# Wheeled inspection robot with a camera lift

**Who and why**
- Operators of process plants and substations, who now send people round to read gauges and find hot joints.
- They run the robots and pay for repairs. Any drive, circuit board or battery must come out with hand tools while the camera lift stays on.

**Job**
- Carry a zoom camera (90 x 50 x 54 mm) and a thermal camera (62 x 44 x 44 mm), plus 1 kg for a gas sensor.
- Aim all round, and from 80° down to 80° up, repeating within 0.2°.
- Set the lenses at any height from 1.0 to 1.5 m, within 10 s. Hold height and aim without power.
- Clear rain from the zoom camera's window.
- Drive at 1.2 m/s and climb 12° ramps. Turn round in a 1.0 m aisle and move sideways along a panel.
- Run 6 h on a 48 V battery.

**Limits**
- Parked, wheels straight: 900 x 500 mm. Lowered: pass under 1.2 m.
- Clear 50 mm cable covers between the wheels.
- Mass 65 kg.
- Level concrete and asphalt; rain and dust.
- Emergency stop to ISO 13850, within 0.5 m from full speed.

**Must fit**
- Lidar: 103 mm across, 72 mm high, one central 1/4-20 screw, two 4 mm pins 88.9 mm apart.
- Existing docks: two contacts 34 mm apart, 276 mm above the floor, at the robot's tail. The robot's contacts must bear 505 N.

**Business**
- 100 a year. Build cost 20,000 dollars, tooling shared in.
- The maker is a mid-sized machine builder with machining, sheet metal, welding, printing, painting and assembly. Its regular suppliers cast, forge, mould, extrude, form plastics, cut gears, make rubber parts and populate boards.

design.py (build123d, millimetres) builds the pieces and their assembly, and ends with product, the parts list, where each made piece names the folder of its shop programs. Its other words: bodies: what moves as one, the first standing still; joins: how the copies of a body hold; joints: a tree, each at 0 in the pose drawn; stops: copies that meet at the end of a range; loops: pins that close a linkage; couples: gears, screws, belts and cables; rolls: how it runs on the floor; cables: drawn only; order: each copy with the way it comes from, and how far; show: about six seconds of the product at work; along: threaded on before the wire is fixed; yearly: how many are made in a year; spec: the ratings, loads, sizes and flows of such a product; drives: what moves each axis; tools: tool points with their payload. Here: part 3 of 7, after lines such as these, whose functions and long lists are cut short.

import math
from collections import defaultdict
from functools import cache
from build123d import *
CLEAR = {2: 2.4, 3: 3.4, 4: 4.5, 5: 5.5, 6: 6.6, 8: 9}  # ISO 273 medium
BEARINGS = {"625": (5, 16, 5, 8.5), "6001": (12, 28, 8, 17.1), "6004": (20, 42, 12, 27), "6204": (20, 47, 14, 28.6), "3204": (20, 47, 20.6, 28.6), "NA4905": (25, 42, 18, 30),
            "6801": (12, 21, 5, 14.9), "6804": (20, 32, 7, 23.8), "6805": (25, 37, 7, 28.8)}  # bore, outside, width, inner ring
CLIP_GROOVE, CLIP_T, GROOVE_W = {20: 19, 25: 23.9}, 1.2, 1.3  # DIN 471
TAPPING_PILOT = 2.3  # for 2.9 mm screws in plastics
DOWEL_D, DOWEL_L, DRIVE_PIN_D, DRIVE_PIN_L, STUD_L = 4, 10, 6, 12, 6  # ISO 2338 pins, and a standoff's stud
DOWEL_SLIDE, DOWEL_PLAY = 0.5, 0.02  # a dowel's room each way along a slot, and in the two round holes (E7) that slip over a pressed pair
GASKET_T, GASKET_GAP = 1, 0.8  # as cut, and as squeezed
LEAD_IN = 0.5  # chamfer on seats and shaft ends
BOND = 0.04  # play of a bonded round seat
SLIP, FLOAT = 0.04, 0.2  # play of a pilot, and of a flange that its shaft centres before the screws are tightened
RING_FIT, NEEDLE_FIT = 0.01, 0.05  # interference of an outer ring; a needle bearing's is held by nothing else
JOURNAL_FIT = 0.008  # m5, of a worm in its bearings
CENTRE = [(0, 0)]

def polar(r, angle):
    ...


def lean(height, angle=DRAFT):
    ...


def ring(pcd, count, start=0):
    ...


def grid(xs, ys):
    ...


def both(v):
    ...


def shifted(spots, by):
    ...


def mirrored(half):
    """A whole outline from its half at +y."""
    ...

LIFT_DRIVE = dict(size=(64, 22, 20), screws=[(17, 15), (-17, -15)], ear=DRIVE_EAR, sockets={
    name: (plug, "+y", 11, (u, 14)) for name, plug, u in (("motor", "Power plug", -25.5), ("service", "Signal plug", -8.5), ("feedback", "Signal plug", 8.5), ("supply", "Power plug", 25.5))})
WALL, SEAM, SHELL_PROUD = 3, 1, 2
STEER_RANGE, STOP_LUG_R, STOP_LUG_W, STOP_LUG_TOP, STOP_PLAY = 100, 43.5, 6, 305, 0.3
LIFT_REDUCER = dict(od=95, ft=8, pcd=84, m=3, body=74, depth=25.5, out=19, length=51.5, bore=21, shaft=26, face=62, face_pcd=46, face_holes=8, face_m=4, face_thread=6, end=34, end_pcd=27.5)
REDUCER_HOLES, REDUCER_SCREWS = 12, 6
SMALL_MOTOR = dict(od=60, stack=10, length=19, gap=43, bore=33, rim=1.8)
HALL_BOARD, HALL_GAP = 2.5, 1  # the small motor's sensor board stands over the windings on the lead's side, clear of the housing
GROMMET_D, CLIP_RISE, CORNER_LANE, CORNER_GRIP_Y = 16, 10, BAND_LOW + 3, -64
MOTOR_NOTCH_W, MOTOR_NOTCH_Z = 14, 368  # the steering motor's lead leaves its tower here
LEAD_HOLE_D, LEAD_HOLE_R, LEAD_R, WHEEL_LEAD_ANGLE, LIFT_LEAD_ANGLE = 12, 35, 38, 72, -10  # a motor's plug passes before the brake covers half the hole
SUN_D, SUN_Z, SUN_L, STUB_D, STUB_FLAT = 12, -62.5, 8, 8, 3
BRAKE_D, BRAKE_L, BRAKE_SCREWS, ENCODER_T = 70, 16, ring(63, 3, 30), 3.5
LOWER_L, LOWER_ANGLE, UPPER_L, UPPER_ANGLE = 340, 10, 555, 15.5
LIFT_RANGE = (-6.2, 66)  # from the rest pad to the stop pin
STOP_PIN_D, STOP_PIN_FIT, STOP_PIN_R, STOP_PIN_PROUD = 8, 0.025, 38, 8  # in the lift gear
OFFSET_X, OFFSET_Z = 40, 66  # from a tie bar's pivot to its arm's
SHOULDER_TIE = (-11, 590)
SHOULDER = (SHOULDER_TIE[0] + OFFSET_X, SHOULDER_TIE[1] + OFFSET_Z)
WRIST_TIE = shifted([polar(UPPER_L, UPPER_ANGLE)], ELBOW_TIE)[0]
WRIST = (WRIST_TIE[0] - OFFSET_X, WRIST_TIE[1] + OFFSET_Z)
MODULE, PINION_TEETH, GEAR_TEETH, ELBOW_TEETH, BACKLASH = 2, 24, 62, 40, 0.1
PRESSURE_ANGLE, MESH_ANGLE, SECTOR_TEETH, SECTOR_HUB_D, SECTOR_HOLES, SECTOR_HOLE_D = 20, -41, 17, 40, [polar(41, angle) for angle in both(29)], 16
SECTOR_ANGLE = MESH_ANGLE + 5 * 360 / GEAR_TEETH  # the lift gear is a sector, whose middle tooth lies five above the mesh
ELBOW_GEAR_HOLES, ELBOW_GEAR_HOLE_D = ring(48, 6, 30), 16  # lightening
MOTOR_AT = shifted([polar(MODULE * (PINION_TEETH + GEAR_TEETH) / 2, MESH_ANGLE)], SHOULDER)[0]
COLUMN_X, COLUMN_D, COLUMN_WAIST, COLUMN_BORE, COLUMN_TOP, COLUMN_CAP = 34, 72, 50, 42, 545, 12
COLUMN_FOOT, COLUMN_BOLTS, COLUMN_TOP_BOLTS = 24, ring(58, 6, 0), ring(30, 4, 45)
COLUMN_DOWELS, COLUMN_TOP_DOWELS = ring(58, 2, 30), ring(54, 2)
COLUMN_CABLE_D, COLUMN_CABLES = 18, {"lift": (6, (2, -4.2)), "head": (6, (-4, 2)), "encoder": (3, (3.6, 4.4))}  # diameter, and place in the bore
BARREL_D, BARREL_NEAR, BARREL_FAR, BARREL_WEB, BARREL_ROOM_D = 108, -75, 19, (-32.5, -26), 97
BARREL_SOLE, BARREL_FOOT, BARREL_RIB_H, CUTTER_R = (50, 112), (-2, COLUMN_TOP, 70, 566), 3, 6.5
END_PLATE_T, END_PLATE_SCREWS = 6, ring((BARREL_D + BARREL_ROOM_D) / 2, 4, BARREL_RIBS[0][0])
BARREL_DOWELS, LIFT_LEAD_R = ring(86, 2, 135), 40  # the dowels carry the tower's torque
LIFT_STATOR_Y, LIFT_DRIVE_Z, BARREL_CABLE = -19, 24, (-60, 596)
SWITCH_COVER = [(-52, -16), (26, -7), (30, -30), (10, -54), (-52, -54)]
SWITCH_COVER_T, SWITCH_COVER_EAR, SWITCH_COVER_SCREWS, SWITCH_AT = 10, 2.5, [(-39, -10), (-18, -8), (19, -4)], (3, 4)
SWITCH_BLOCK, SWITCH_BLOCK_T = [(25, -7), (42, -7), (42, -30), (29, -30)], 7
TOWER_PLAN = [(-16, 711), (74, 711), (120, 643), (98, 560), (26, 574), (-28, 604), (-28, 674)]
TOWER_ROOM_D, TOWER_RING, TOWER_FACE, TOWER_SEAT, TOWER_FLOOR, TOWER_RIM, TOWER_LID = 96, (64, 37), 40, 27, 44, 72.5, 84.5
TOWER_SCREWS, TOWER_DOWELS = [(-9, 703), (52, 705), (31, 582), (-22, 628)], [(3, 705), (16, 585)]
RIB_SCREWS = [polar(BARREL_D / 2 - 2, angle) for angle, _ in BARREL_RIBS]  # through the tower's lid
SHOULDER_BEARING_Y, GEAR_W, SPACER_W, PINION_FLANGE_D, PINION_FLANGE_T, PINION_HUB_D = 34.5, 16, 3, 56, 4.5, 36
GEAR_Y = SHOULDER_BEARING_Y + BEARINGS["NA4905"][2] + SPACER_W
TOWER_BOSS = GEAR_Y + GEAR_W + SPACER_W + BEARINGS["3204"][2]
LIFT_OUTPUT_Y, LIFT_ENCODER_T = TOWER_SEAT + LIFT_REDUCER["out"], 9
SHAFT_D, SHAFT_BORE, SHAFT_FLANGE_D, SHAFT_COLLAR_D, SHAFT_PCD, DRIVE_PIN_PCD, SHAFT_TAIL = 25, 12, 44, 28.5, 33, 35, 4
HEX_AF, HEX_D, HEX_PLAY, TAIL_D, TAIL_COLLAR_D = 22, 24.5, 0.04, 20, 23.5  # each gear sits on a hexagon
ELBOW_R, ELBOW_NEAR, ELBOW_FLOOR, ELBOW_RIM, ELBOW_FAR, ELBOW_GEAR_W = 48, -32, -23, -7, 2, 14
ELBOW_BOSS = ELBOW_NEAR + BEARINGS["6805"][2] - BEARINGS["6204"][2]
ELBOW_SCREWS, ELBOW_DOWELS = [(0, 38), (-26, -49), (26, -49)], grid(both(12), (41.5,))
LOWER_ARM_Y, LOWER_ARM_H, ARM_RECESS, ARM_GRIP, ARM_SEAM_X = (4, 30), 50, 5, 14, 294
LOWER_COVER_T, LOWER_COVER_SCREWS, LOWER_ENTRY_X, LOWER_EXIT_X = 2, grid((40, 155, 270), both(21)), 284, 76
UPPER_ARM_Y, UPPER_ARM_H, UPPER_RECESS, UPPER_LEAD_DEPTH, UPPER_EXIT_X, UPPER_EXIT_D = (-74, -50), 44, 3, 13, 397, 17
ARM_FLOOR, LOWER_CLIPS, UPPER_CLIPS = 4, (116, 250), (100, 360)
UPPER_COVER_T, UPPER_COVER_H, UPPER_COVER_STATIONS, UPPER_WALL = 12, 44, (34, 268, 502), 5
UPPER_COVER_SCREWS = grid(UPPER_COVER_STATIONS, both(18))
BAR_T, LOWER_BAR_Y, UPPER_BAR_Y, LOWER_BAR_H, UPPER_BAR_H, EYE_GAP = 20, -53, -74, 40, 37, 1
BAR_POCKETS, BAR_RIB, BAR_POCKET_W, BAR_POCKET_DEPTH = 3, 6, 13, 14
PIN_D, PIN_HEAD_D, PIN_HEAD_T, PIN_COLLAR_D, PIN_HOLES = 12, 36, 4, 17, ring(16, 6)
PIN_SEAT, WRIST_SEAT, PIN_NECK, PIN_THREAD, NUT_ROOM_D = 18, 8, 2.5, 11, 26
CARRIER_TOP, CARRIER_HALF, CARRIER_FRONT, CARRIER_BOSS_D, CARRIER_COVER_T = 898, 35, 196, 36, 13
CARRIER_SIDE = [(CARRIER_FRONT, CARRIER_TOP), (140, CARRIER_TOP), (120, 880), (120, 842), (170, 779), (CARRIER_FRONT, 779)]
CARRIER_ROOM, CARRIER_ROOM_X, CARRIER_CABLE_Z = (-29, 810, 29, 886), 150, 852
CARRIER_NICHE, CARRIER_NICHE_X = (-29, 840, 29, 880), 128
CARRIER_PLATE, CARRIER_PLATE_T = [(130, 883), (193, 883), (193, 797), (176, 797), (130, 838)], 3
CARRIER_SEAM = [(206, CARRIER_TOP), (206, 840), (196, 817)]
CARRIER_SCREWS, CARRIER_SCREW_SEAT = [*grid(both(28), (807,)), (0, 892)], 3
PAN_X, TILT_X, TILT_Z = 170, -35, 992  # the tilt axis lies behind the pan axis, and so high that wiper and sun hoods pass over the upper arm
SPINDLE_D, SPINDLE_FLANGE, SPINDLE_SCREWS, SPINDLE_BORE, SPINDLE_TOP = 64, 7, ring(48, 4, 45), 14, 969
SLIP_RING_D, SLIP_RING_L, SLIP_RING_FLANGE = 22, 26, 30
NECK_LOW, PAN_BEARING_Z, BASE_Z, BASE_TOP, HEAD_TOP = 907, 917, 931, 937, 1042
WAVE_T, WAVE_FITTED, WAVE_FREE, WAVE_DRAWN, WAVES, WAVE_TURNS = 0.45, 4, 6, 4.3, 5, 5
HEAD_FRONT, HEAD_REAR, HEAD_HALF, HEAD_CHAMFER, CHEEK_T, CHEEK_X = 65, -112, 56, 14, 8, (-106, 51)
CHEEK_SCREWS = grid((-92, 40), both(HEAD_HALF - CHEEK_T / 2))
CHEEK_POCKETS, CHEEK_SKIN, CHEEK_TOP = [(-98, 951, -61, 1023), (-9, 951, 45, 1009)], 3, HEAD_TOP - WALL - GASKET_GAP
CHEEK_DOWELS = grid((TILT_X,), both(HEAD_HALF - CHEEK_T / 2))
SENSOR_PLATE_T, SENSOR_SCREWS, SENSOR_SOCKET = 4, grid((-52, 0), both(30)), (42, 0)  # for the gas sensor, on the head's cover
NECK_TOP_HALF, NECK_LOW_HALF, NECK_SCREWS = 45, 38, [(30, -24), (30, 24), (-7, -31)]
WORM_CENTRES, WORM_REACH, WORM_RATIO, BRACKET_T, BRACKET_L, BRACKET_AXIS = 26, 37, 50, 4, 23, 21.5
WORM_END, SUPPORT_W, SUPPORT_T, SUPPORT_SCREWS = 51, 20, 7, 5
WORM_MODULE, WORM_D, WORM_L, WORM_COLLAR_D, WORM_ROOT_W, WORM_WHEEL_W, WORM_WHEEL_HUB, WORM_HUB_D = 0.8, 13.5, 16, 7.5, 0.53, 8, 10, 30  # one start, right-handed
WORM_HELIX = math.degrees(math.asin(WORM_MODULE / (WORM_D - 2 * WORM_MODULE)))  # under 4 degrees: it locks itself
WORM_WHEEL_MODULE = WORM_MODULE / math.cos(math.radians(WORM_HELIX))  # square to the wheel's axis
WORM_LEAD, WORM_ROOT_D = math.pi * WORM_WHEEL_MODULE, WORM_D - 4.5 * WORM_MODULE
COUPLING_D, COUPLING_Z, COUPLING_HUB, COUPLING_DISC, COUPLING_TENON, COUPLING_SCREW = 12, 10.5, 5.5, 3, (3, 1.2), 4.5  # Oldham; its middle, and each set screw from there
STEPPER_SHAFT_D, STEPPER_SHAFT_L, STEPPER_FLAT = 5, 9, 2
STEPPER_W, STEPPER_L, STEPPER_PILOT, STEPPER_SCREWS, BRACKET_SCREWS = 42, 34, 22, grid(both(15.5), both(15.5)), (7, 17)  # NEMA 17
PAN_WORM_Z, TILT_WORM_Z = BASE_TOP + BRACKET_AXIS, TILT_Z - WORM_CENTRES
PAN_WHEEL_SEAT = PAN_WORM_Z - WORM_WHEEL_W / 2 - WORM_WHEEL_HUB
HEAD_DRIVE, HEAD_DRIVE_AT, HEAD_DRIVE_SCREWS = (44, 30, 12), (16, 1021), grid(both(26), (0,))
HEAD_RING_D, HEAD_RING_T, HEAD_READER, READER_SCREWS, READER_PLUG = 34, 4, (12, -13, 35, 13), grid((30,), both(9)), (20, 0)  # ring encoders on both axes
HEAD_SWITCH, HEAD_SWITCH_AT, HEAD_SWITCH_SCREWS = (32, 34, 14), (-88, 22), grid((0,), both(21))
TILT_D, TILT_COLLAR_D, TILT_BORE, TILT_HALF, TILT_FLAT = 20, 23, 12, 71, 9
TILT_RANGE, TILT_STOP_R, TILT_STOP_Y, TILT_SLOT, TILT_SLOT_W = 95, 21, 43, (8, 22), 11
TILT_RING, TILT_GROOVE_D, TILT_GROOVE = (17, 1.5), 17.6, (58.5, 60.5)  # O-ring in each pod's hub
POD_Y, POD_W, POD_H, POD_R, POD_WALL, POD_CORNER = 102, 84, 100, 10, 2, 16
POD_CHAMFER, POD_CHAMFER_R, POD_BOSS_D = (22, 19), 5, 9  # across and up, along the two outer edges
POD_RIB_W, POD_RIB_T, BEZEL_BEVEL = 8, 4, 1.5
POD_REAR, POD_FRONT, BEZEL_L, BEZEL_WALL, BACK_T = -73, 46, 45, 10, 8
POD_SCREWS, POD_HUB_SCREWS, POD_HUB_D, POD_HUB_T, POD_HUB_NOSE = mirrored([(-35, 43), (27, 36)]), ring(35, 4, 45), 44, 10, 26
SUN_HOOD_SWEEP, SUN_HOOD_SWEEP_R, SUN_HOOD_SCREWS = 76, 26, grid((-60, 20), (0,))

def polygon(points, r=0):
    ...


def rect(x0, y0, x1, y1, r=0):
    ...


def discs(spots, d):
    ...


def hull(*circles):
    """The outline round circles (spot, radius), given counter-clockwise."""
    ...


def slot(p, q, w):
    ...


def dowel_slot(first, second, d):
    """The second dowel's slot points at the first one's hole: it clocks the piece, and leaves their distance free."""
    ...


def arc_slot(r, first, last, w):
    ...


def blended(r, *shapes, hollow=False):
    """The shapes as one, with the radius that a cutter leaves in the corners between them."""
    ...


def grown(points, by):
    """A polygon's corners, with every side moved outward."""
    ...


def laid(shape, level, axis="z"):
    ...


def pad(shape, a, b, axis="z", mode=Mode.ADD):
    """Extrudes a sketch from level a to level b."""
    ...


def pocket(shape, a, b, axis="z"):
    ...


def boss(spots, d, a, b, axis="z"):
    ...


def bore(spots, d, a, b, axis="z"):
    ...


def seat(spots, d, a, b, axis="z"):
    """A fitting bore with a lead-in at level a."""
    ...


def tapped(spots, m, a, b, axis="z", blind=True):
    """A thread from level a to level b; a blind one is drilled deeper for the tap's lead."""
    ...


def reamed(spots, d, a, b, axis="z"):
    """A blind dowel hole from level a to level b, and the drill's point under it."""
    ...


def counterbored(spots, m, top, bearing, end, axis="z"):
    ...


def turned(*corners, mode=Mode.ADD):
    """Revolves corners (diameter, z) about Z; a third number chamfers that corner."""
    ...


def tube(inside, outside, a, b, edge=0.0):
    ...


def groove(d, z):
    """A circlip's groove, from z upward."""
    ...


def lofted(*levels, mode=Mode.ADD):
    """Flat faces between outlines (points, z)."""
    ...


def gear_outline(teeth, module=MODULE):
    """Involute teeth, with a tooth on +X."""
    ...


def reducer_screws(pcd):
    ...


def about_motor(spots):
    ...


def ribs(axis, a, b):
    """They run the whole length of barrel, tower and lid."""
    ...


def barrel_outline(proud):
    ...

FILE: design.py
def make_barrel():
    """The lift motor's housing, about its axis, with the foot on the column and the lower tie bar's lug."""
    r, motor, lug = LIFT_REDUCER, SMALL_MOTOR, LOWER_BAR_Y + BAR_T + EYE_GAP
    tie, heel, corner, toe = about_motor([SHOULDER_TIE, (BARREL_FOOT[0] + 2, COLUMN_TOP + 2), BARREL_FOOT[:2], BARREL_FOOT[2:]])
    body = [barrel_outline(0), rect(*corner, *toe, 2)]
    motor_floor = LIFT_STATOR_Y - (motor["length"] - motor["stack"]) / 2 - HALL_BOARD - HALL_GAP
    with BuildPart() as barrel:
        pad(blended(CUTTER_R, *body), BARREL_NEAR, BARREL_FAR, "y")
        ribs(CENTRE[0], BARREL_NEAR, BARREL_FAR)
        pad(blended(CUTTER_R, barrel_outline(0), hull((tie, 18), (heel, 2), ((0, heel[1]), 2), (CENTRE[0], 12))), lug, lug + PIN_SEAT, "y")
        seat([tie], PIN_D, lug, lug + PIN_SEAT, "y")
        seat(CENTRE, r["body"], BARREL_FAR, TOWER_SEAT - r["depth"] - 0.5, "y")
        seat(CENTRE, motor["od"] + BOND, TOWER_SEAT - r["depth"] - 0.5, LIFT_STATOR_Y, "y")
        bore(CENTRE, motor["od"] - 2.4, LIFT_STATOR_Y, motor_floor, "y")
        bore(CENTRE, BARREL_ROOM_D, BARREL_NEAR, BARREL_WEB[0], "y")
        bore(CENTRE, 12, *BARREL_WEB, "y")
        pocket(slot(polar(motor["gap"] / 2 + 4, LIFT_LEAD_ANGLE), polar(LIFT_LEAD_R, LIFT_LEAD_ANGLE), MOTOR_NOTCH_W), BARREL_WEB[0], LIFT_STATOR_Y - 1, "y")  # for the motor's lead
        tapped(ring(r["pcd"], REDUCER_HOLES), r["m"], BARREL_FAR, BARREL_FAR - 10, "y")
        bore(BARREL_DOWELS, DRIVE_PIN_D, BARREL_FAR, BARREL_FAR - DRIVE_PIN_L / 2 - 1, "y")
        tapped(BRAKE_SCREWS, 3, *BARREL_WEB, "y", blind=False)
        tapped(END_PLATE_SCREWS, 3, BARREL_NEAR, BARREL_NEAR + 8, "y")
        column, foot = (COLUMN_X - MOTOR_AT[0], 0), COLUMN_TOP - MOTOR_AT[1]
        tapped(shifted(COLUMN_TOP_BOLTS, column), 6, foot, foot + 15)
        reamed(shifted(COLUMN_TOP_DOWELS, column), DRIVE_PIN_D + DOWEL_PLAY, foot, foot + DRIVE_PIN_L / 2 + 1)
        bore([column], COLUMN_CABLE_D, foot, toe[1] + CUTTER_R)
        bore([(BARREL_CABLE[0], BARREL_CABLE[1] - MOTOR_AT[1])], SHAFT_BORE, -BARREL_D / 2 - 4, -BARREL_ROOM_D / 2 + 4, "x")
    return barrel.part


def lift_drive_screws():
    return [(u, LIFT_DRIVE_Z - v) for u, v in LIFT_DRIVE["screws"]]


def make_barrel_end_plate():
    face = BARREL_NEAR - END_PLATE_T
    with BuildPart() as end:
        pad(barrel_outline(0.5), BARREL_NEAR, face, "y")
        bore(END_PLATE_SCREWS, CLEAR[3], face, BARREL_NEAR, "y")
        tapped([*SWITCH_COVER_SCREWS, *lift_drive_screws()], 3, face, BARREL_NEAR, "y", blind=False)
        bore([SWITCH_AT], 12.2, face, BARREL_NEAR, "y")
    return end.part


def make_plug_cover():
    """On the barrel's end plate, below the service socket."""
    face = BARREL_NEAR - END_PLATE_T
    with BuildPart() as cover:
        pad(polygon(SWITCH_COVER, 2), face, face - SWITCH_COVER_T, "y")
        pad(polygon(SWITCH_BLOCK, 1), face, face - SWITCH_BLOCK_T, "y")
        pocket(polygon(grown(SWITCH_BLOCK, -4)), face - SWITCH_BLOCK_T, face - SWITCH_BLOCK_T + 2, "y")
        for x, z in SWITCH_COVER_SCREWS:
            pad(slot((x, z), (x, z - 6), 8), face, face - SWITCH_COVER_EAR, "y")
        pocket(polygon(grown(SWITCH_COVER, -2)), face, face - SWITCH_COVER_T + 2, "y")
        bore(SWITCH_COVER_SCREWS, CLEAR[3], face, face - SWITCH_COVER_EAR, "y")
    return cover.part


def about_shoulder(spots):
    return shifted(spots, (-SHOULDER[0], -SHOULDER[1]))


def tower_body(a, b):
    """The barrel's own section with its ribs, and the slanted case that rises from it."""
    (motor,) = about_shoulder([MOTOR_AT])
    pad(blended(CUTTER_R, Pos(motor) * barrel_outline(0), polygon(about_shoulder(TOWER_PLAN), 5)), a, b, "y")
    ribs(motor, a, b)


def tower_web(d):
    """What a cutter leaves between the barrel and a ring round the pivot."""
    (motor,) = about_shoulder([MOTOR_AT])
    near, far, apart = d / 2 + CUTTER_R - 0.1, BARREL_D / 2 + CUTTER_R - 0.1, math.hypot(*motor)
    flanks = [polar(near, MESH_ANGLE + angle) for angle in both(math.degrees(math.acos((near ** 2 + apart ** 2 - far ** 2) / (2 * near * apart))))]
    return polygon([CENTRE[0], flanks[0], motor, flanks[1]]) - discs(flanks, 2 * CUTTER_R)


def sector_room():
    """What the lift gear sweeps."""
    (low, high), half, wide = LIFT_RANGE, SECTOR_TEETH * 180 / GEAR_TEETH - 2, 26
    return arc_slot(MODULE * (GEAR_TEETH + 2) / 2 + 1 - wide / 2, SECTOR_ANGLE - half - high, SECTOR_ANGLE + half - low, wide)

def make_tower():
    """The case of the lift's spur gears, about the lower arm's pivot."""
    r, motor, (_, outer, wide, _) = LIFT_REDUCER, about_shoulder([MOTOR_AT]), BEARINGS["NA4905"]
    with BuildPart() as tower:
        tower_body(TOWER_FACE, TOWER_RIM)
        pad(Pos(motor[0]) * barrel_outline(0), BARREL_FAR, TOWER_FACE, "y")
        ribs(motor[0], BARREL_FAR, TOWER_FACE)
        for d, level in ((outer + 12, SHOULDER_BEARING_Y), TOWER_RING):
            boss(CENTRE, d, level, TOWER_FACE, "y")
            pad(tower_web(d), level, TOWER_FACE, "y")
        bore(motor, r["od"] + 1, TOWER_RIM, TOWER_SEAT, "y")
        bore(CENTRE, TOWER_ROOM_D, TOWER_RIM, TOWER_FLOOR, "y")
        pocket(sector_room(), TOWER_RIM, TOWER_FLOOR, "y")
        boss(CENTRE, outer + 12, TOWER_FLOOR, GEAR_Y - 1, "y")
        seat(motor, r["body"], TOWER_SEAT, BARREL_FAR, "y")
        bore(shifted(ring(r["pcd"], REDUCER_HOLES), motor[0]), CLEAR[r["m"]], TOWER_SEAT, BARREL_FAR, "y")
        bore(shifted(BARREL_DOWELS, motor[0]), DRIVE_PIN_D + DOWEL_PLAY, BARREL_FAR, TOWER_SEAT, "y")
        seat(CENTRE, outer - NEEDLE_FIT, SHOULDER_BEARING_Y, SHOULDER_BEARING_Y + wide, "y")
        bore(CENTRE, outer - 5, SHOULDER_BEARING_Y, GEAR_Y, "y")
        tapped(about_shoulder(TOWER_SCREWS), 4, TOWER_RIM, TOWER_RIM - 10, "y")
        tapped(shifted(RIB_SCREWS, motor[0]), 3, TOWER_RIM, TOWER_RIM - 9, "y")
        bore(about_shoulder(TOWER_DOWELS), DOWEL_D, TOWER_RIM, TOWER_RIM - DOWEL_L / 2 - 1, "y")
    return tower.part


def make_tower_lid():
    (_, outer, wide, _), (low, high), pin, motor = BEARINGS["3204"], LIFT_RANGE, SECTOR_ANGLE, about_shoulder([MOTOR_AT])
    with BuildPart() as lid:
        tower_body(TOWER_RIM, TOWER_LID)
        boss(CENTRE, BRAKE_D, TOWER_LID, TOWER_BOSS, "y")
        bore(motor, LIFT_REDUCER["body"], TOWER_RIM, TOWER_LID - 3, "y")
        seat(CENTRE, outer - RING_FIT, TOWER_BOSS, TOWER_BOSS - wide, "y")
        bore(CENTRE, outer - 5, TOWER_RIM, TOWER_BOSS, "y")
        way = arc_slot(STOP_PIN_R, pin - high + math.degrees(STOP_PLAY / STOP_PIN_R), pin - low + 1, STOP_PIN_D + 2 * STOP_PLAY)
        pocket(way, TOWER_RIM, TOWER_RIM + STOP_PIN_PROUD, "y")  # its lower end stops the raised lift
        counterbored(about_shoulder(TOWER_SCREWS), 4, TOWER_LID, TOWER_RIM + 8, TOWER_RIM, "y")
        counterbored(shifted(RIB_SCREWS, motor[0]), 3, TOWER_LID, TOWER_RIM + 8, TOWER_RIM, "y")
        (first, second), floor = about_shoulder(TOWER_DOWELS), TOWER_RIM + DOWEL_L / 2 + 1
        bore([first], DOWEL_D, TOWER_RIM, floor, "y")
        pocket(dowel_slot(first, second, DOWEL_D), TOWER_RIM, floor, "y")
        tapped(BRAKE_SCREWS, 3, TOWER_BOSS, TOWER_BOSS - 8.5, "y")
    return lid.part


def make_lift_rotor_shaft():
    """Z points from the reducer's input face to the brake."""
    r, drum, stub = LIFT_REDUCER, SMALL_MOTOR["bore"] - BOND, STUB_D - 0.04
    face, collar = LIFT_OUTPUT_Y + 1 - r["length"], r["end"] + 6
    high, end = face - LIFT_STATOR_Y + 2, face - BARREL_WEB[0] + BRAKE_L
    low = high - SMALL_MOTOR["stack"] - 4
    with BuildPart() as shaft:
        turned((0, 0), (r["end"] + SLIP, 0), (r["end"] + SLIP, -3, LEAD_IN), (collar, -3, LEAD_IN), (collar, low), (drum, low), (drum, high, LEAD_IN), (11, high), (11, end - BRAKE_L - 1), (stub, end - BRAKE_L - 1),
               (stub, end, 0.3), (0, end))
        bore(reducer_screws(r["end_pcd"]), CLEAR[3], high, 0)
        pocket(rect(STUB_FLAT - 0.03, -6, 10, 6), end - BRAKE_L, end)
    return shaft.part


def broached_gear(outline, wide):
    pad(outline, 0, wide)
    pocket(hexagon(HEX_AF), 0, wide)


def sector_plan():
    """A fan from the hub, whose sides run out through two tooth gaps."""
    half, root = SECTOR_TEETH * 180 / GEAR_TEETH, MODULE * (GEAR_TEETH / 2 - 1.25)
    side = [(2 * root, root), polar(1.2 * root, half), polar(root - 6, half), (-SECTOR_HUB_D / 2, SECTOR_HUB_D / 3)]
    radii = [0, 0, 4, SECTOR_HUB_D / 2 - 2]
    return polygon(mirrored(side), [*radii, *reversed(radii)])


def make_lift_gear():
    with BuildPart() as gear:
        broached_gear(gear_outline(GEAR_TEETH) & sector_plan(), GEAR_W)
        bore(SECTOR_HOLES, SECTOR_HOLE_D, 0, GEAR_W)
        bore([(STOP_PIN_R, 0)], STOP_PIN_D - STOP_PIN_FIT, 0, GEAR_W)
    return gear.part


def make_elbow_gear():
    with BuildPart() as gear:
        broached_gear(gear_outline(ELBOW_TEETH), ELBOW_GEAR_W)
        bore(ELBOW_GEAR_HOLES, ELBOW_GEAR_HOLE_D, 0, ELBOW_GEAR_W)
    return gear.part


def make_lift_pinion():
    with BuildPart() as pinion:
        broached_gear(gear_outline(PINION_TEETH), GEAR_W)
    return pinion.part


def make_pinion_shaft():
    """Its flange is centred on the reducer's output, at z = 0; the pinion sits on its hexagon."""
    r, start = LIFT_REDUCER, GEAR_Y - LIFT_OUTPUT_Y
    pilot, room, clip = r["shaft"] + 5 - SLIP, r["shaft"] + 1, start + GEAR_W
    with BuildPart() as shaft:
        turned((0, 2), (room, 2), (room, -0.8), (pilot, -0.8, 0.3), (pilot, 0), (PINION_FLANGE_D, 0, LEAD_IN), (PINION_FLANGE_D, PINION_FLANGE_T, LEAD_IN), (PINION_HUB_D, PINION_FLANGE_T),
               (PINION_HUB_D, start, LEAD_IN), (HEX_D, start), (HEX_D, clip, 1.5), (TAIL_D, clip), (TAIL_D, clip + SHAFT_TAIL, LEAD_IN), (0, clip + SHAFT_TAIL))
        pocket(discs(CENTRE, SHAFT_D + 2) - hexagon(HEX_AF - HEX_PLAY), start, clip)
        groove(TAIL_D, clip)
        bore(ring(r["face_pcd"], r["face_holes"]), CLEAR[r["face_m"]], 0, PINION_FLANGE_T)
    return shaft.part


def drive_pins(turn=0):
    """They carry the torque between a pivot shaft's flange and its arm."""
    return ring(DRIVE_PIN_PCD, 2, 90 + turn)


def pivot_shaft(name):
    """A hollow shaft whose flange an arm is screwed to. Z runs from the first bearing's face through the gear; a corner of the hexagon lies on +X."""
    flange, first, wide, last, turn = PIVOTS[name]
    top, start = -1 - flange, BEARINGS[first][2] + SPACER_W
    clip = start + wide + SPACER_W + BEARINGS[last][2]
    turned((SHAFT_BORE, top, LEAD_IN), (SHAFT_FLANGE_D - SLIP, top, LEAD_IN), (SHAFT_FLANGE_D - SLIP, -1, LEAD_IN), (SHAFT_COLLAR_D, -1), (SHAFT_COLLAR_D, 0), (SHAFT_D, 0),
           (SHAFT_D, start - 1), (HEX_D, start), (HEX_D, start + wide, 1.5), (TAIL_D, start + wide), (TAIL_D, clip + SHAFT_TAIL, LEAD_IN), (SHAFT_BORE, clip + SHAFT_TAIL, LEAD_IN))
    pocket(discs(CENTRE, SHAFT_D + 2) - hexagon(HEX_AF - HEX_PLAY), start, start + wide)
    groove(TAIL_D, clip)
    tapped(ring(SHAFT_PCD, 4, 45 + turn), 6, top, top + 13 if flange > 17 else -1, blind=flange > 17)
    bore(drive_pins(turn), DRIVE_PIN_D, top, top + DRIVE_PIN_L / 2 + 1 if flange > 17 else -1)


REAR_GEAR_ANGLE = 180 / ELBOW_TEETH  # half a tooth, so that the elbow's gears mesh
# flange, first bearing, the gear's width, last bearing, angle from the hexagon's corner to the arm
PIVOTS = {"Shoulder shaft": (SHOULDER_BEARING_Y - 1 - LOWER_ARM_Y[1] + ARM_RECESS, "NA4905", GEAR_W, "3204", LOWER_ANGLE + SECTOR_ANGLE),
          "Front elbow shaft": (LOWER_ARM_Y[0] + ARM_RECESS - ELBOW_FAR - 1, "6805", ELBOW_GEAR_W, "6204", -LOWER_ANGLE),
          "Rear elbow shaft": (ELBOW_NEAR - 1 - UPPER_ARM_Y[1] + UPPER_RECESS, "6805", ELBOW_GEAR_W, "6804", REAR_GEAR_ANGLE - UPPER_ANGLE)}


def make_shoulder_shaft():
    with BuildPart() as shaft:
        pivot_shaft("Shoulder shaft")
    return shaft.part


def make_front_elbow_shaft():
    with BuildPart() as shaft:
        pivot_shaft("Front elbow shaft")
    return shaft.part


def make_rear_elbow_shaft():
    with BuildPart() as shaft:
        pivot_shaft("Rear elbow shaft")
    return shaft.part


def make_shoulder_spacer():
    """Between each gear and its shaft's first bearing."""
    with BuildPart() as spacer:
        tube(SHAFT_D + 0.2, SHAFT_COLLAR_D, 0, SPACER_W)
    return spacer.part


def make_elbow_spacer():
    """Between each gear and the bearing on its shaft's tail."""
    with BuildPart() as spacer:
        turned((TAIL_D + 0.2, 0), (SHAFT_COLLAR_D, 0), (SHAFT_COLLAR_D, SPACER_W / 2), (TAIL_COLLAR_D, SPACER_W / 2), (TAIL_COLLAR_D, SPACER_W), (TAIL_D + 0.2, SPACER_W))
    return spacer.part


def make_pin_spacer():
    with BuildPart() as spacer:
        tube(PIN_D + 0.2, PIN_COLLAR_D, 0, BAR_T + EYE_GAP - 2 * BEARINGS["6001"][2])
    return spacer.part


def make_shaft_cap():
    with BuildPart() as cap:
        turned((0, 5), (40, 5, 1.5), (40, 0, LEAD_IN), (SHAFT_BORE - BOND, 0), (SHAFT_BORE - BOND, -10, LEAD_IN), (0, -10))
    return cap.part


PINS = {"Pivot pin": (1, WRIST_SEAT), "Shoulder pin": (1, PIN_SEAT), "Elbow pin": (2, PIN_SEAT)}  # bars that each carries, and its seat


def pin_shank(name):
    bars, deep = PINS[name]
    return bars * (BAR_T + EYE_GAP) + deep - 0.5


def pivot_pin(name):
    """Z = 0 is the first bearing's face. The shank takes the bending in its seat; a pin spanner holds the head."""
    shank = pin_shank(name)
    neck = shank + PIN_NECK
    turned((0, PIN_HEAD_T + 0.5), (PIN_HEAD_D, PIN_HEAD_T + 0.5, 1), (PIN_HEAD_D, 0.5), (PIN_COLLAR_D, 0.5), (PIN_COLLAR_D, 0), (PIN_D - 0.02, 0), (PIN_D - 0.02, -shank, 0.3),
           (7.6, -shank), (7.6, -neck), (10, -neck), (10, -neck - PIN_THREAD, 1), (0, -neck - PIN_THREAD))
    bore(PIN_HOLES, 3.2, PIN_HEAD_T + 0.5, 2)


def make_pivot_pin():
    with BuildPart() as pin:
        pivot_pin("Pivot pin")
    return pin.part


def make_shoulder_pin():
    with BuildPart() as pin:
        pivot_pin("Shoulder pin")
    return pin.part


def make_elbow_pin():
    with BuildPart() as pin:
        pivot_pin("Elbow pin")
    return pin.part


# ================================================================ arms, tie bars, elbow and carrier
ELBOW_SHAFTS, ELBOW_PIN = grid(both(OFFSET_X), (0,)), (0, -OFFSET_Z)


def elbow_outline():
    return hull((ELBOW_SHAFTS[1], ELBOW_R), (ELBOW_SHAFTS[0], ELBOW_R), (ELBOW_PIN, 19))


def bearing_seat(size, spot, face, inward, end):
    """A seat that opens at the face, and the bore through its shoulder to the end."""
    bore_d, outer, wide, _ = BEARINGS[size]
    seat([spot], outer - RING_FIT, face, face + inward * wide, "y")
    bore([spot], outer - (5 if outer - bore_d > 20 else 3), face, end, "y")


def make_elbow_case():
    rear, front = ELBOW_SHAFTS
    with BuildPart() as case:
        pad(elbow_outline(), ELBOW_NEAR, ELBOW_RIM, "y")
        boss([front], BEARINGS["6204"][1] + 10, ELBOW_NEAR, ELBOW_BOSS, "y")
        bore(ELBOW_SHAFTS, MODULE * (ELBOW_TEETH + 2) + 3, ELBOW_RIM, ELBOW_FLOOR, "y")
        bearing_seat("6805", rear, ELBOW_NEAR, 1, ELBOW_FLOOR)
        bearing_seat("6204", front, ELBOW_BOSS, 1, ELBOW_FLOOR)
        seat([ELBOW_PIN], PIN_D, ELBOW_NEAR, ELBOW_NEAR + PIN_SEAT, "y")
        bore([ELBOW_PIN], NUT_ROOM_D, ELBOW_RIM, ELBOW_NEAR + PIN_SEAT, "y")
        tapped(ELBOW_SCREWS, 5, ELBOW_RIM, ELBOW_RIM - 12, "y")
        bore(ELBOW_DOWELS, DOWEL_D, ELBOW_RIM, ELBOW_RIM - DOWEL_L / 2 - 1, "y")
    return case.part


def make_elbow_lid():
    with BuildPart() as lid:
        pad(elbow_outline(), ELBOW_RIM, ELBOW_FAR, "y")
        for size, spot in zip(("6804", "6805"), ELBOW_SHAFTS):
            bearing_seat(size, spot, ELBOW_FAR, -1, ELBOW_RIM)
        bore([ELBOW_PIN], NUT_ROOM_D, ELBOW_RIM, ELBOW_FAR, "y")
        counterbored(ELBOW_SCREWS, 5, ELBOW_FAR, ELBOW_RIM + 3.5, ELBOW_RIM, "y")
        bore(ELBOW_DOWELS, DOWEL_D + DOWEL_PLAY, ELBOW_RIM, ELBOW_FAR, "y")
    return lid.part


def flange_seat(spot, face, inward, recess, back):
    """An arm's recess, pin holes and screw holes for a pivot shaft's flange."""
    floor = face + inward * recess
    seat([spot], SHAFT_FLANGE_D, face, floor, "y")
    counterbored(shifted(ring(SHAFT_PCD, 4, 45), spot), 6, back, floor + inward * ARM_GRIP, floor, "y")
    bore(shifted(drive_pins(), spot), DRIVE_PIN_D + DOWEL_PLAY, floor, floor + inward * (DRIVE_PIN_L / 2 + 1), "y")


def eye(spot, near):
    """The seat of a pair of 6001 bearings, pressed in from -Y."""
    _, outer, wide, _ = BEARINGS["6001"]
    seat([spot], outer - RING_FIT, near, near + 2 * wide, "y")
    bore([spot], outer - 4, near, near + BAR_T, "y")


def make_lower_arm():
    """X runs from the elbow to the shoulder."""
    near, far = LOWER_ARM_Y
    with BuildPart() as arm:
        pad(slot((0, 0), (LOWER_L, 0), LOWER_ARM_H), near, far, "y")
        flange_seat((0, 0), near, 1, ARM_RECESS, far)
        flange_seat((LOWER_L, 0), far, -1, ARM_RECESS, near)
        pocket(rect(32, -17, LOWER_L - 32, 17, 7), far, near + ARM_FLOOR, "y")  # cable channel
        pocket(rect(ARM_SEAM_X, -LOWER_ARM_H, ARM_SEAM_X + 1.5 * SEAM, LOWER_ARM_H), near, near + SEAM / 2, "y")  # the end block is one with the arm
        tapped(LOWER_COVER_SCREWS, 3, far, far - 8, "y")
        bore([(LOWER_ENTRY_X, near + ARM_FLOOR + CLIP_RISE)], SHAFT_BORE, -LOWER_ARM_H / 2, -12)
    return arm.part


def make_lower_arm_cover():
    with BuildPart() as cover:
        pad(rect(28, -LOWER_ARM_H / 2, LOWER_L - 28, LOWER_ARM_H / 2, 3), 0, LOWER_COVER_T)
        bore(LOWER_COVER_SCREWS, CLEAR[3], 0, LOWER_COVER_T)
        bore([(LOWER_EXIT_X, 0)], GROMMET_D, 0, LOWER_COVER_T)
    return cover.part


def make_lower_tie_bar():
    length = (LOWER_L - 2 * 24 + BAR_RIB) / BAR_POCKETS
    with BuildPart() as bar:
        pad(slot((0, 0), (LOWER_L, 0), LOWER_BAR_H), LOWER_BAR_Y, LOWER_BAR_Y + BAR_T, "y")
        for x in (0, LOWER_L):
            eye((x, 0), LOWER_BAR_Y)
        for k in range(BAR_POCKETS):
            start = 24 + k * length
            for z in both(BAR_POCKET_W / 2 + BAR_RIB / 2 - 0.5):
                pocket(rect(start, z - BAR_POCKET_W / 2, start + length - BAR_RIB, z + BAR_POCKET_W / 2, 5.5), LOWER_BAR_Y, LOWER_BAR_Y + BAR_POCKET_DEPTH, "y")
    return bar.part


def make_upper_tie_bar():
    far = UPPER_BAR_Y + BAR_T
    with BuildPart() as bar:
        pad(slot((0, 0), (UPPER_L, 0), UPPER_BAR_H), UPPER_BAR_Y, far, "y")
        for x in (0, UPPER_L):
            eye((x, 0), UPPER_BAR_Y)
        pocket(rect(24, 4 - UPPER_BAR_H / 2, UPPER_L - 24, UPPER_BAR_H / 2 - 4, 7), far, far - BAR_POCKET_DEPTH - 2, "y")  # lightening
    return bar.part


def between_screws(half, a, b):
    """The channel of the upper arm or its cover widens between the cover's screws."""
    for start, end in zip(UPPER_COVER_STATIONS, UPPER_COVER_STATIONS[1:]):
        pocket(rect(start + 4, -half, end - 4, half, 7), a, b, "y")


def make_upper_arm():
    (near, far), half = UPPER_ARM_Y, UPPER_ARM_H / 2
    beam = [discs(CENTRE, SHAFT_FLANGE_D + 5), rect(0, -half, UPPER_L - 22, half, 8)]
    with BuildPart() as arm:
        pad(blended(12, *beam), near, far, "y")
        pad(blended(7, *beam, slot((UPPER_L - 40, 0), (UPPER_L, 0), UPPER_BAR_H)), near, near + BAR_T, "y")
        flange_seat((0, 0), far, -1, UPPER_RECESS, near)
        eye((UPPER_L, 0), near)
        pocket(rect(28, 8 - half, UPPER_L - 34, half - 8, 7), near, far - ARM_FLOOR, "y")  # cable channel
        between_screws(half - UPPER_WALL, near, far - ARM_FLOOR)
        pocket(slot((0, 0), (36, 0), 9), near, near + UPPER_LEAD_DEPTH, "y")
        bore(CENTRE, SHAFT_BORE + 5, near, near + UPPER_LEAD_DEPTH, "y")  # for the cable bush
        bore(CENTRE, SHAFT_BORE, near, far, "y")
        bore([(UPPER_EXIT_X, 0)], UPPER_EXIT_D, near, far, "y")
        tapped(UPPER_COVER_SCREWS, 3, near, near + 8, "y")
    return arm.part


def make_upper_arm_cover():
    near, half = UPPER_ARM_Y[0], UPPER_COVER_H / 2
    face = near - UPPER_COVER_T
    with BuildPart() as cover:
        pad(rect(-18, -half, UPPER_L - 21, half, 14), near, face, "y")
        pocket(rect(-10, 8 - half, UPPER_L - 30, half - 8, 7), near, face + 2.5, "y")
        between_screws(half - 3, near, face + 2.5)
        line = [(-26, half - 11), (UPPER_L - 42, half - 11), (UPPER_L - 32, half + 3)]
        for start, end in zip(line, line[1:]):
            pocket(slot(start, end, 2.4), face, face + 1, "y")  # styling line
        counterbored(UPPER_COVER_SCREWS, 3, face, near - 7, near, "y")
    return cover.part


def about_carrier(spots):
    return shifted(spots, (-PAN_X, 0))


def make_carrier():
    """About the pan axis."""
    face = UPPER_BAR_Y + BAR_T + EYE_GAP
    pivots, front = about_carrier([WRIST, WRIST_TIE]), CARRIER_FRONT - PAN_X
    with BuildPart() as carrier:
        pad(polygon(about_carrier(CARRIER_SIDE), 2), -CARRIER_HALF, CARRIER_HALF, "y")
        pad(blended(6.5, polygon(about_carrier(CARRIER_PLATE), 2), discs(pivots[1:], CARRIER_BOSS_D)), -CARRIER_HALF - CARRIER_PLATE_T, -CARRIER_HALF, "y")
        boss(pivots, CARRIER_BOSS_D, face, -CARRIER_HALF, "y")
        for spot in pivots:
            seat([spot], PIN_D, face, face + WRIST_SEAT, "y")
            tapped([spot], 10, face + WRIST_SEAT, CARRIER_ROOM[0], "y")
        pocket(rect(*CARRIER_ROOM, 8.5), front, CARRIER_ROOM_X - PAN_X, "x")  # room for the slip ring and plugs
        pocket(rect(*CARRIER_NICHE, 8.5), front, CARRIER_NICHE_X - PAN_X, "x")
        bore(CENTRE, SLIP_RING_D + 0.5, CARRIER_TOP, CARRIER_ROOM[3])
        tapped(SPINDLE_SCREWS, 5, CARRIER_TOP, CARRIER_TOP - 8)
        tapped(CARRIER_SCREWS, 3, front, front - 7, "x")
        bore([(0, CARRIER_CABLE_Z)], SHAFT_BORE, CARRIER_SIDE[2][0] - PAN_X, CARRIER_NICHE_X - PAN_X, "x")
    return carrier.part


def make_carrier_cover():
    back, low = CARRIER_FRONT - PAN_X, CARRIER_SIDE[-1][1]
    front = back + CARRIER_COVER_T
    plan = mirrored([(front, CARRIER_HALF - CARRIER_COVER_T), (back + 1.5, CARRIER_HALF - 1), (back, CARRIER_HALF - 1)])
    with BuildPart(mode=Mode.PRIVATE) as seam:
        line = about_carrier(CARRIER_SEAM)
        for start, end in zip(line, line[1:]):
            pad(slot(start, end, SEAM), -CARRIER_HALF, CARRIER_HALF, "y")
        pocket(polygon(grown(plan, -0.8)), low, CARRIER_TOP + 1)
    with BuildPart() as cover:
        pad(polygon(plan), low, CARRIER_TOP)
        pad(polygon([(back, low), (back + 3, low), (front, low + 22), (front, CARRIER_TOP - 2), (front - 2, CARRIER_TOP), (back, CARRIER_TOP)]), -40, 40, "y", Mode.INTERSECT)
        pocket(polygon(mirrored([(front - WALL, CARRIER_HALF - CARRIER_COVER_T - 2), (back, CARRIER_ROOM[2])])), CARRIER_ROOM[1], CARRIER_ROOM[3])
        add(seam.part, mode=Mode.SUBTRACT)
        pocket(rect(-14, low + 34, 14, CARRIER_TOP - 14, 3), front, front - 1, "x")
        counterbored(CARRIER_SCREWS, 3, front, back + CARRIER_SCREW_SEAT, back, "x")
    return cover.part


# ================================================================ pan-tilt head, about the pan axis
def make_pan_spindle():
    top, wheel = CARRIER_TOP + SPINDLE_FLANGE, PAN_WHEEL_SEAT
    clip, sliding = BASE_TOP + WAVE_FITTED, PAN_BEARING_Z + BEARINGS["6805"][2] + 1
    with BuildPart() as spindle:
        turned((SLIP_RING_FLANGE + 0.4, CARRIER_TOP), (SPINDLE_D, CARRIER_TOP, LEAD_IN), (SPINDLE_D, top, LEAD_IN), (SHAFT_COLLAR_D, top), (SHAFT_COLLAR_D, PAN_BEARING_Z), (SHAFT_D, PAN_BEARING_Z),
               (SHAFT_D, sliding), (SHAFT_D - 0.04, sliding + 1), (SHAFT_D - 0.04, wheel, LEAD_IN), (TILT_D - 0.04, wheel), (TILT_D - 0.04, SPINDLE_TOP, LEAD_IN),
               (SPINDLE_BORE, SPINDLE_TOP, LEAD_IN), (SPINDLE_BORE, CARRIER_TOP + 2), (SLIP_RING_FLANGE + 0.4, CARRIER_TOP + 2))
        groove(SHAFT_D, clip + CLIP_T - GROOVE_W)  # the spring holds the clip against its upper flank
        pocket(rect(TILT_FLAT, -TILT_D, TILT_D, TILT_D), wheel, SPINDLE_TOP)  # for the worm wheel's set screw
        counterbored(SPINDLE_SCREWS, 5, top, CARRIER_TOP + 3, CARRIER_TOP)
    return spindle.part


def foot_screws(spots):
    """Under a foot, from their places along and across the worm: for pan, then for tilt."""
    return shifted(spots, (-WORM_REACH, WORM_CENTRES)), shifted(spots, (TILT_X - WORM_REACH, -WORM_CENTRES))


BRACKET_FEET, SUPPORT_FEET = foot_screws(grid(BRACKET_SCREWS, (0,))), foot_screws(grid((WORM_END + SUPPORT_T / 2,), both(SUPPORT_SCREWS)))


def make_head_base():
    _, outer, wide, _ = BEARINGS["6805"]
    high = TILT_WORM_Z - BRACKET_AXIS
    with BuildPart() as base:
        pad(rect(CHEEK_X[0], -HEAD_HALF, CHEEK_X[1], HEAD_HALF, 1), BASE_Z, BASE_TOP)
        boss(CENTRE, outer + 9, PAN_BEARING_Z, BASE_Z)
        for (pan, tilt), m, start, end in ((BRACKET_FEET, 4, 0, BRACKET_L), (SUPPORT_FEET, 3, WORM_END - 0.5, WORM_END + SUPPORT_T + 0.5)):
            x0, x1, shoulder = start - WORM_REACH, end - WORM_REACH, WORM_CENTRES - SUPPORT_W / 2
            pad(rect(TILT_X + x0, -shoulder - SUPPORT_W, TILT_X + x1, -shoulder, 2), BASE_TOP, high)
            pad(rect(x1 - 7, shoulder - 3, x1 - 1, shoulder, 0.5), BASE_TOP, BASE_TOP + 4)  # the pan worm's feet bear on these, which sets its centres
            bore([*pan, *tilt], CLEAR[m], BASE_Z, high)
        seat(CENTRE, outer - RING_FIT, PAN_BEARING_Z, PAN_BEARING_Z + wide)
        seat(CENTRE, outer - RING_FIT, BASE_TOP, BASE_TOP - wide)
        bore(CENTRE, outer - 3, PAN_BEARING_Z, BASE_TOP)
        bore(CHEEK_SCREWS, CLEAR[4], BASE_Z, BASE_TOP)
        bore(CHEEK_DOWELS, DOWEL_D, BASE_Z, BASE_TOP)
        bore(NECK_SCREWS, CLEAR[3], BASE_Z, BASE_TOP)
        tapped([*READER_SCREWS, *shifted(HEAD_SWITCH_SCREWS, HEAD_SWITCH_AT)], 3, BASE_TOP, BASE_Z, blind=False)
    return base.part


def cheek_plate():
    """Y = 0 lies on its inner face."""
    bearing = (TILT_X, TILT_Z)
    pad(rect(CHEEK_X[0], BASE_TOP, CHEEK_X[1], CHEEK_TOP), 0, CHEEK_T, "y")
    bearing_seat("6804", bearing, 0, 1, CHEEK_T)
    for room in CHEEK_POCKETS:
        pocket(rect(*room, 8.5), 0, CHEEK_T - CHEEK_SKIN, "y")
    screws = [(x, CHEEK_T / 2) for x, y in CHEEK_SCREWS if y > 0]
    tapped(screws, 4, BASE_TOP, BASE_TOP + 10)
    tapped(screws, 4, CHEEK_TOP, CHEEK_TOP - 10)
    reamed([(TILT_X, CHEEK_T / 2)], DOWEL_D, BASE_TOP, BASE_TOP + DOWEL_L / 2 + 1)
    tapped(shifted(HEAD_DRIVE_SCREWS, HEAD_DRIVE_AT), 3, 0, CHEEK_T, "y", blind=False)


def tilt_stops():
    """The two dowels that the tilt shaft's cross pin meets."""
    angle = TILT_RANGE + math.degrees(math.asin((DRIVE_PIN_D + DOWEL_D) / 2 / TILT_STOP_R))
    return shifted([polar(TILT_STOP_R, 90 + a) for a in both(angle)], (TILT_X, TILT_Z))


def tilt_reader_screws():
    return [(TILT_X + across, TILT_Z - along) for along, across in READER_SCREWS]


def make_left_cheek():
    with BuildPart() as cheek:
        cheek_plate()
        bore(tilt_stops(), DOWEL_D, 0, CHEEK_T, "y")
    return cheek.part


def make_right_cheek():
    with BuildPart() as cheek:
        cheek_plate()
        tapped(tilt_reader_screws(), 3, 0, CHEEK_T, "y", blind=False)
        mirror(about=Plane.XZ, mode=Mode.REPLACE)
    return cheek.part


def make_motor_bracket():
    """Z is the motor's axis, from its face; -Y is down. Its nose houses the coupling and holds the worm's first bearing."""
    (_, outer, wide, _), key = BEARINGS["625"], [(0, COUPLING_Z + COUPLING_SCREW)]
    with BuildPart() as bracket:
        pad(rect(-STEPPER_W / 2, -BRACKET_AXIS, STEPPER_W / 2, STEPPER_W / 2, 2), 0, BRACKET_T)
        pad(rect(-SUPPORT_W / 2, -BRACKET_AXIS, SUPPORT_W / 2, SUPPORT_W / 2, 1), BRACKET_T, BRACKET_L)
        seat(CENTRE, STEPPER_PILOT + 0.1, 0, 2.2)  # NEMA 17
        seat(CENTRE, outer - RING_FIT, BRACKET_L, BRACKET_L - wide)
        bore(CENTRE, COUPLING_D + 1.5, 0, BRACKET_L)
        bore(STEPPER_SCREWS, CLEAR[3], 0, BRACKET_T)
        tapped(grid((0,), BRACKET_SCREWS), 4, -BRACKET_AXIS, 8.5 - BRACKET_AXIS, "y")
        bore(key, CLEAR[3], SUPPORT_W / 2, 0, "y")  # the coupling's set screw is reached through either hole
        bore(key, CLEAR[3], -SUPPORT_W / 2, 0, "x")
    return bracket.part

def worm_blank():
    (d, _, wide, _), stub, (low, high) = BEARINGS["625"], COUPLING_Z + COUPLING_DISC / 2, (WORM_REACH + z for z in both(WORM_L / 2))
    journal, slim, neck = d + JOURNAL_FIT, d - SLIP / 2, stub + COUPLING_HUB
    turned((0, stub), (slim, stub, 0.3), (slim, neck), (journal, BRACKET_L - wide), (journal, BRACKET_L), (WORM_COLLAR_D, BRACKET_L), (WORM_COLLAR_D, low), (WORM_D, low, 2),
           (WORM_D, high, 2), (WORM_COLLAR_D, high), (WORM_COLLAR_D, WORM_END), (journal, WORM_END), (journal, WORM_END + wide, 0.3), (0, WORM_END + wide))
    pocket(rect(STEPPER_FLAT, -d, d, d), stub, neck)  # for the coupling's set screw


def make_worm():
    """Z is the motor's axis, from its face. The flat lies at +X, and so does a crest in the middle of the thread."""
    root, turns = WORM_ROOT_D / 2, math.ceil(WORM_L / 2 / WORM_LEAD)
    first, deep = WORM_REACH - (turns + 0.5) * WORM_LEAD, (WORM_D - WORM_ROOT_D) / 2 + 0.2
    gap = polygon(shifted(mirrored([(deep, WORM_ROOT_W / 2 + lean(deep, PRESSURE_ANGLE)), (0, WORM_ROOT_W / 2)]), (root, first)))
    with BuildPart(mode=Mode.PRIVATE) as turn:
        sweep(laid(gap, 0, "y"), Edge.make_helix(WORM_LEAD, WORM_LEAD, root, (0, 0, first)), is_frenet=True)
    with BuildPart() as worm:
        worm_blank()
        for k in range(2 * turns + 1):
            add(Pos(0, 0, k * WORM_LEAD) * turn.part, mode=Mode.SUBTRACT)
    return worm.part


def worm_wheel_hub():
    half, top = WORM_WHEEL_W / 2, WORM_WHEEL_W / 2 + WORM_WHEEL_HUB
    turned((0, half), (WORM_HUB_D, half), (WORM_HUB_D, top, LEAD_IN), (0, top))
    seat(CENTRE, TILT_D + SLIP, top, -half)
    tapped([(0, half + WORM_WHEEL_HUB / 2)], 4, WORM_HUB_D / 2, 0, "x", blind=False)


def make_worm_wheel():
    """Its teeth lean at the worm's lead angle."""
    low, twist = -WORM_WHEEL_W / 2, math.degrees(lean(WORM_WHEEL_W, WORM_HELIX) / (WORM_WHEEL_MODULE * WORM_RATIO / 2))
    teeth = Rot(0, 0, -twist / 2) * laid(gear_outline(WORM_RATIO, WORM_WHEEL_MODULE), low)
    with BuildPart() as wheel:
        add(Solid.extrude_linear_with_rotation(teeth.face(), (0, 0, low), (0, 0, WORM_WHEEL_W), twist))
        worm_wheel_hub()
    return wheel.part


def make_worm_support():
    """Holds the worm's second bearing; it is pushed home against the worm before its screws are tightened."""
    _, outer, wide, _ = BEARINGS["625"]
    with BuildPart() as support:
        pad(rect(-SUPPORT_W / 2, -BRACKET_AXIS, SUPPORT_W / 2, SUPPORT_W / 2, 1), 0, SUPPORT_T)
        seat(CENTRE, outer - RING_FIT, 0, wide)
        bore(CENTRE, outer - 3, 0, SUPPORT_T)
        tapped(grid(both(SUPPORT_SCREWS), (SUPPORT_T / 2,)), 3, -BRACKET_AXIS, 8 - BRACKET_AXIS, "y")
    return support.part


TILT_COLLAR = 14 - WORM_CENTRES  # where the worm wheel bears


def tilt_flats():
    return (-TILT_HALF, 8 - TILT_HALF), (TILT_HALF - 8, TILT_HALF), (TILT_COLLAR - 10, TILT_COLLAR - 1)


def make_tilt_shaft():
    """Z runs from the right pod to the left, and -Y is up. Set screws bear on the flats at +X."""
    inner, wheel = HEAD_HALF - CHEEK_T, TILT_COLLAR
    with BuildPart() as shaft:
        turned((TILT_BORE, -TILT_HALF, LEAD_IN), (TILT_D, -TILT_HALF, LEAD_IN), (TILT_D, wheel), (TILT_COLLAR_D, wheel), (TILT_COLLAR_D, inner), (TILT_D, inner), (TILT_D, TILT_HALF, LEAD_IN), (TILT_BORE, TILT_HALF, LEAD_IN))
        for z0, z1 in tilt_flats():
            pocket(rect(TILT_FLAT, -TILT_D, TILT_D, TILT_D), z0, z1)
        for side in (-1, 1):
            turned(*[(d, side * TILT_GROOVE[k]) for d, k in ((TILT_GROOVE_D, 0), (TILT_D + 1, 0), (TILT_D + 1, 1), (TILT_GROOVE_D, 1))], mode=Mode.SUBTRACT)
        pocket(slot(*grid((0,), TILT_SLOT), TILT_SLOT_W), 0, -TILT_D, "y")  # the cameras' leads go in from above, and stay over the pan motor at any tilt
        bore([(0, TILT_STOP_Y)], DRIVE_PIN_D, 0, -TILT_D, "y")
    return shaft.part


def make_tilt_spacer():
    with BuildPart() as spacer:
        tube(TILT_D + 0.2, TILT_COLLAR_D, 0, HEAD_HALF - CHEEK_T - WORM_CENTRES - WORM_WHEEL_W / 2 - HEAD_RING_T)
    return spacer.part


def head_plan():
    c, (rear, front) = HEAD_CHAMFER, CHEEK_X
    return mirrored([(HEAD_FRONT, HEAD_HALF - c), (HEAD_FRONT - c + 1, HEAD_HALF), (rear - 2, HEAD_HALF), (HEAD_REAR, HEAD_HALF - 6)])


def make_head_cover():
    rear, front = CHEEK_X
    side = [(HEAD_REAR, BASE_Z), (front + 5, BASE_Z), (HEAD_FRONT, BASE_Z + 15), (HEAD_FRONT, HEAD_TOP - 2), (HEAD_FRONT - 2, HEAD_TOP), (HEAD_REAR + 2, HEAD_TOP), (HEAD_REAR, HEAD_TOP - 2)]
    with BuildPart() as cover:
        pad(polygon(head_plan(), 3), BASE_Z, HEAD_TOP)
        pad(polygon(side), -60, 60, "y", Mode.INTERSECT)
        pocket(rect(rear - GASKET_GAP, -60, front + GASKET_GAP, 60), BASE_Z, HEAD_TOP - WALL)
        pocket(polygon(grown(head_plan(), -WALL)), BASE_Z + 15, HEAD_TOP - WALL)
        bore(CHEEK_SCREWS, CLEAR[4], HEAD_TOP - WALL, HEAD_TOP)
        bore([SENSOR_SOCKET], 12.2, HEAD_TOP - WALL, HEAD_TOP)
    return cover.part


def make_sensor_plate():
    """It carries the gas sensor, and lies on the head's cover under the same four screws."""
    top, half = HEAD_TOP + SENSOR_PLATE_T, HEAD_HALF
    with BuildPart() as mount:
        pad(rect(-100, -half, 48, half, 4), HEAD_TOP, top)
        for x0, x1 in ((-110, -60), (8, 60)):  # four legs are left; the socket stands between the front ones
            pocket(rect(x0, 14 - half, x1, half - 14, 6), HEAD_TOP, top)
        pocket(rect(-44, -36, -8, 36, 6), HEAD_TOP, top)  # lightening
        bore(CHEEK_SCREWS, CLEAR[4], HEAD_TOP, top)
        tapped(SENSOR_SCREWS, 4, top, HEAD_TOP, blind=False)
    return mount.part


def make_head_neck():
    square = lambda half, c: mirrored([(half, half - c), (half - c, half), (c - half, half), (-half, half - c)])
    with BuildPart() as neck:
        lofted((square(NECK_LOW_HALF, 8), NECK_LOW), (square(NECK_TOP_HALF, 8), BASE_Z))
        lofted((square(NECK_LOW_HALF - 2, 8), NECK_LOW + WALL), (square(NECK_TOP_HALF - WALL, 8), BASE_Z), mode=Mode.SUBTRACT)
        bore(CENTRE, SHAFT_COLLAR_D + 3, NECK_LOW, BASE_Z)
        boss(NECK_SCREWS, 8, NECK_LOW + 1, BASE_Z)
        bore(NECK_SCREWS, TAPPING_PILOT, BASE_Z, BASE_Z - 10)
    return neck.part


# ================================================================ camera pods, about the tilt axis; the head lies toward -Y
def pod_plan(inset=0):
    w, h, (across, up) = POD_W / 2, POD_H / 2, POD_CHAMFER
    return grown(mirrored([(w, h - up), (w - across, h), (-w, h)]), -inset)


def pod_outline():
    return polygon(pod_plan(), [POD_CHAMFER_R if y > 0 else POD_R for y, _ in pod_plan()])


def pod_room():
    """The inner corners and a boss on each chamfer are left standing for the screws."""
    side, top, (w, h), *_ = pod_plan(POD_WALL)
    room = polygon(mirrored([side, top, (w + POD_CORNER, h), (w, h - POD_CORNER)]))
    return blended(5.6, room - discs([spot for spot in POD_SCREWS if spot[0] > 0], POD_BOSS_D), hollow=True)


def make_pod_tube():
    side, rear, front = -POD_W / 2, POD_REAR + GASKET_GAP, POD_FRONT - GASKET_GAP
    with BuildPart() as pod:
        pad(pod_outline(), rear, front, "x")
        pocket(pod_room(), rear, front, "x")
        tapped(POD_SCREWS, 3, front, front - 10, "x")
        tapped(POD_SCREWS, 3, rear, rear + 10, "x")
        bore(CENTRE, POD_HUB_NOSE + 0.2, side, side + POD_WALL, "y")
        bore(POD_HUB_SCREWS, CLEAR[3], side, side + POD_WALL, "y")
        for top in both(POD_H / 2):  # one tube serves both sides, and screws plug the lower pair
            inside = top - math.copysign(POD_RIB_T, top)
            pad(rect(-POD_RIB_W / 2, inside, POD_RIB_W / 2, top), rear, front, "x")
            tapped(SUN_HOOD_SCREWS, 3, top, inside, blind=False)
    return pod.part


def make_pod_gasket():
    with BuildPart() as gasket:
        pad(pod_outline(), 0, GASKET_T)
        pocket(pod_room(), 0, GASKET_T)
        bore(POD_SCREWS, CLEAR[3], 0, GASKET_T)
    return gasket.part


def make_pod_hub():
    """Z = 0 lies on the inside of the pod's wall."""
    with BuildPart() as hub:
        turned((TILT_D + SLIP, -POD_WALL - 3, LEAD_IN), (POD_HUB_NOSE, -POD_WALL - 3, LEAD_IN), (POD_HUB_NOSE, 0), (POD_HUB_D, 0, LEAD_IN), (POD_HUB_D, POD_HUB_T, LEAD_IN), (TILT_D + SLIP, POD_HUB_T))
        tapped(POD_HUB_SCREWS, 3, 0, POD_HUB_T, blind=False)
        tapped([(0, POD_HUB_T / 2)], 5, POD_HUB_D / 2, 0, "x", blind=False)
    return hub.part
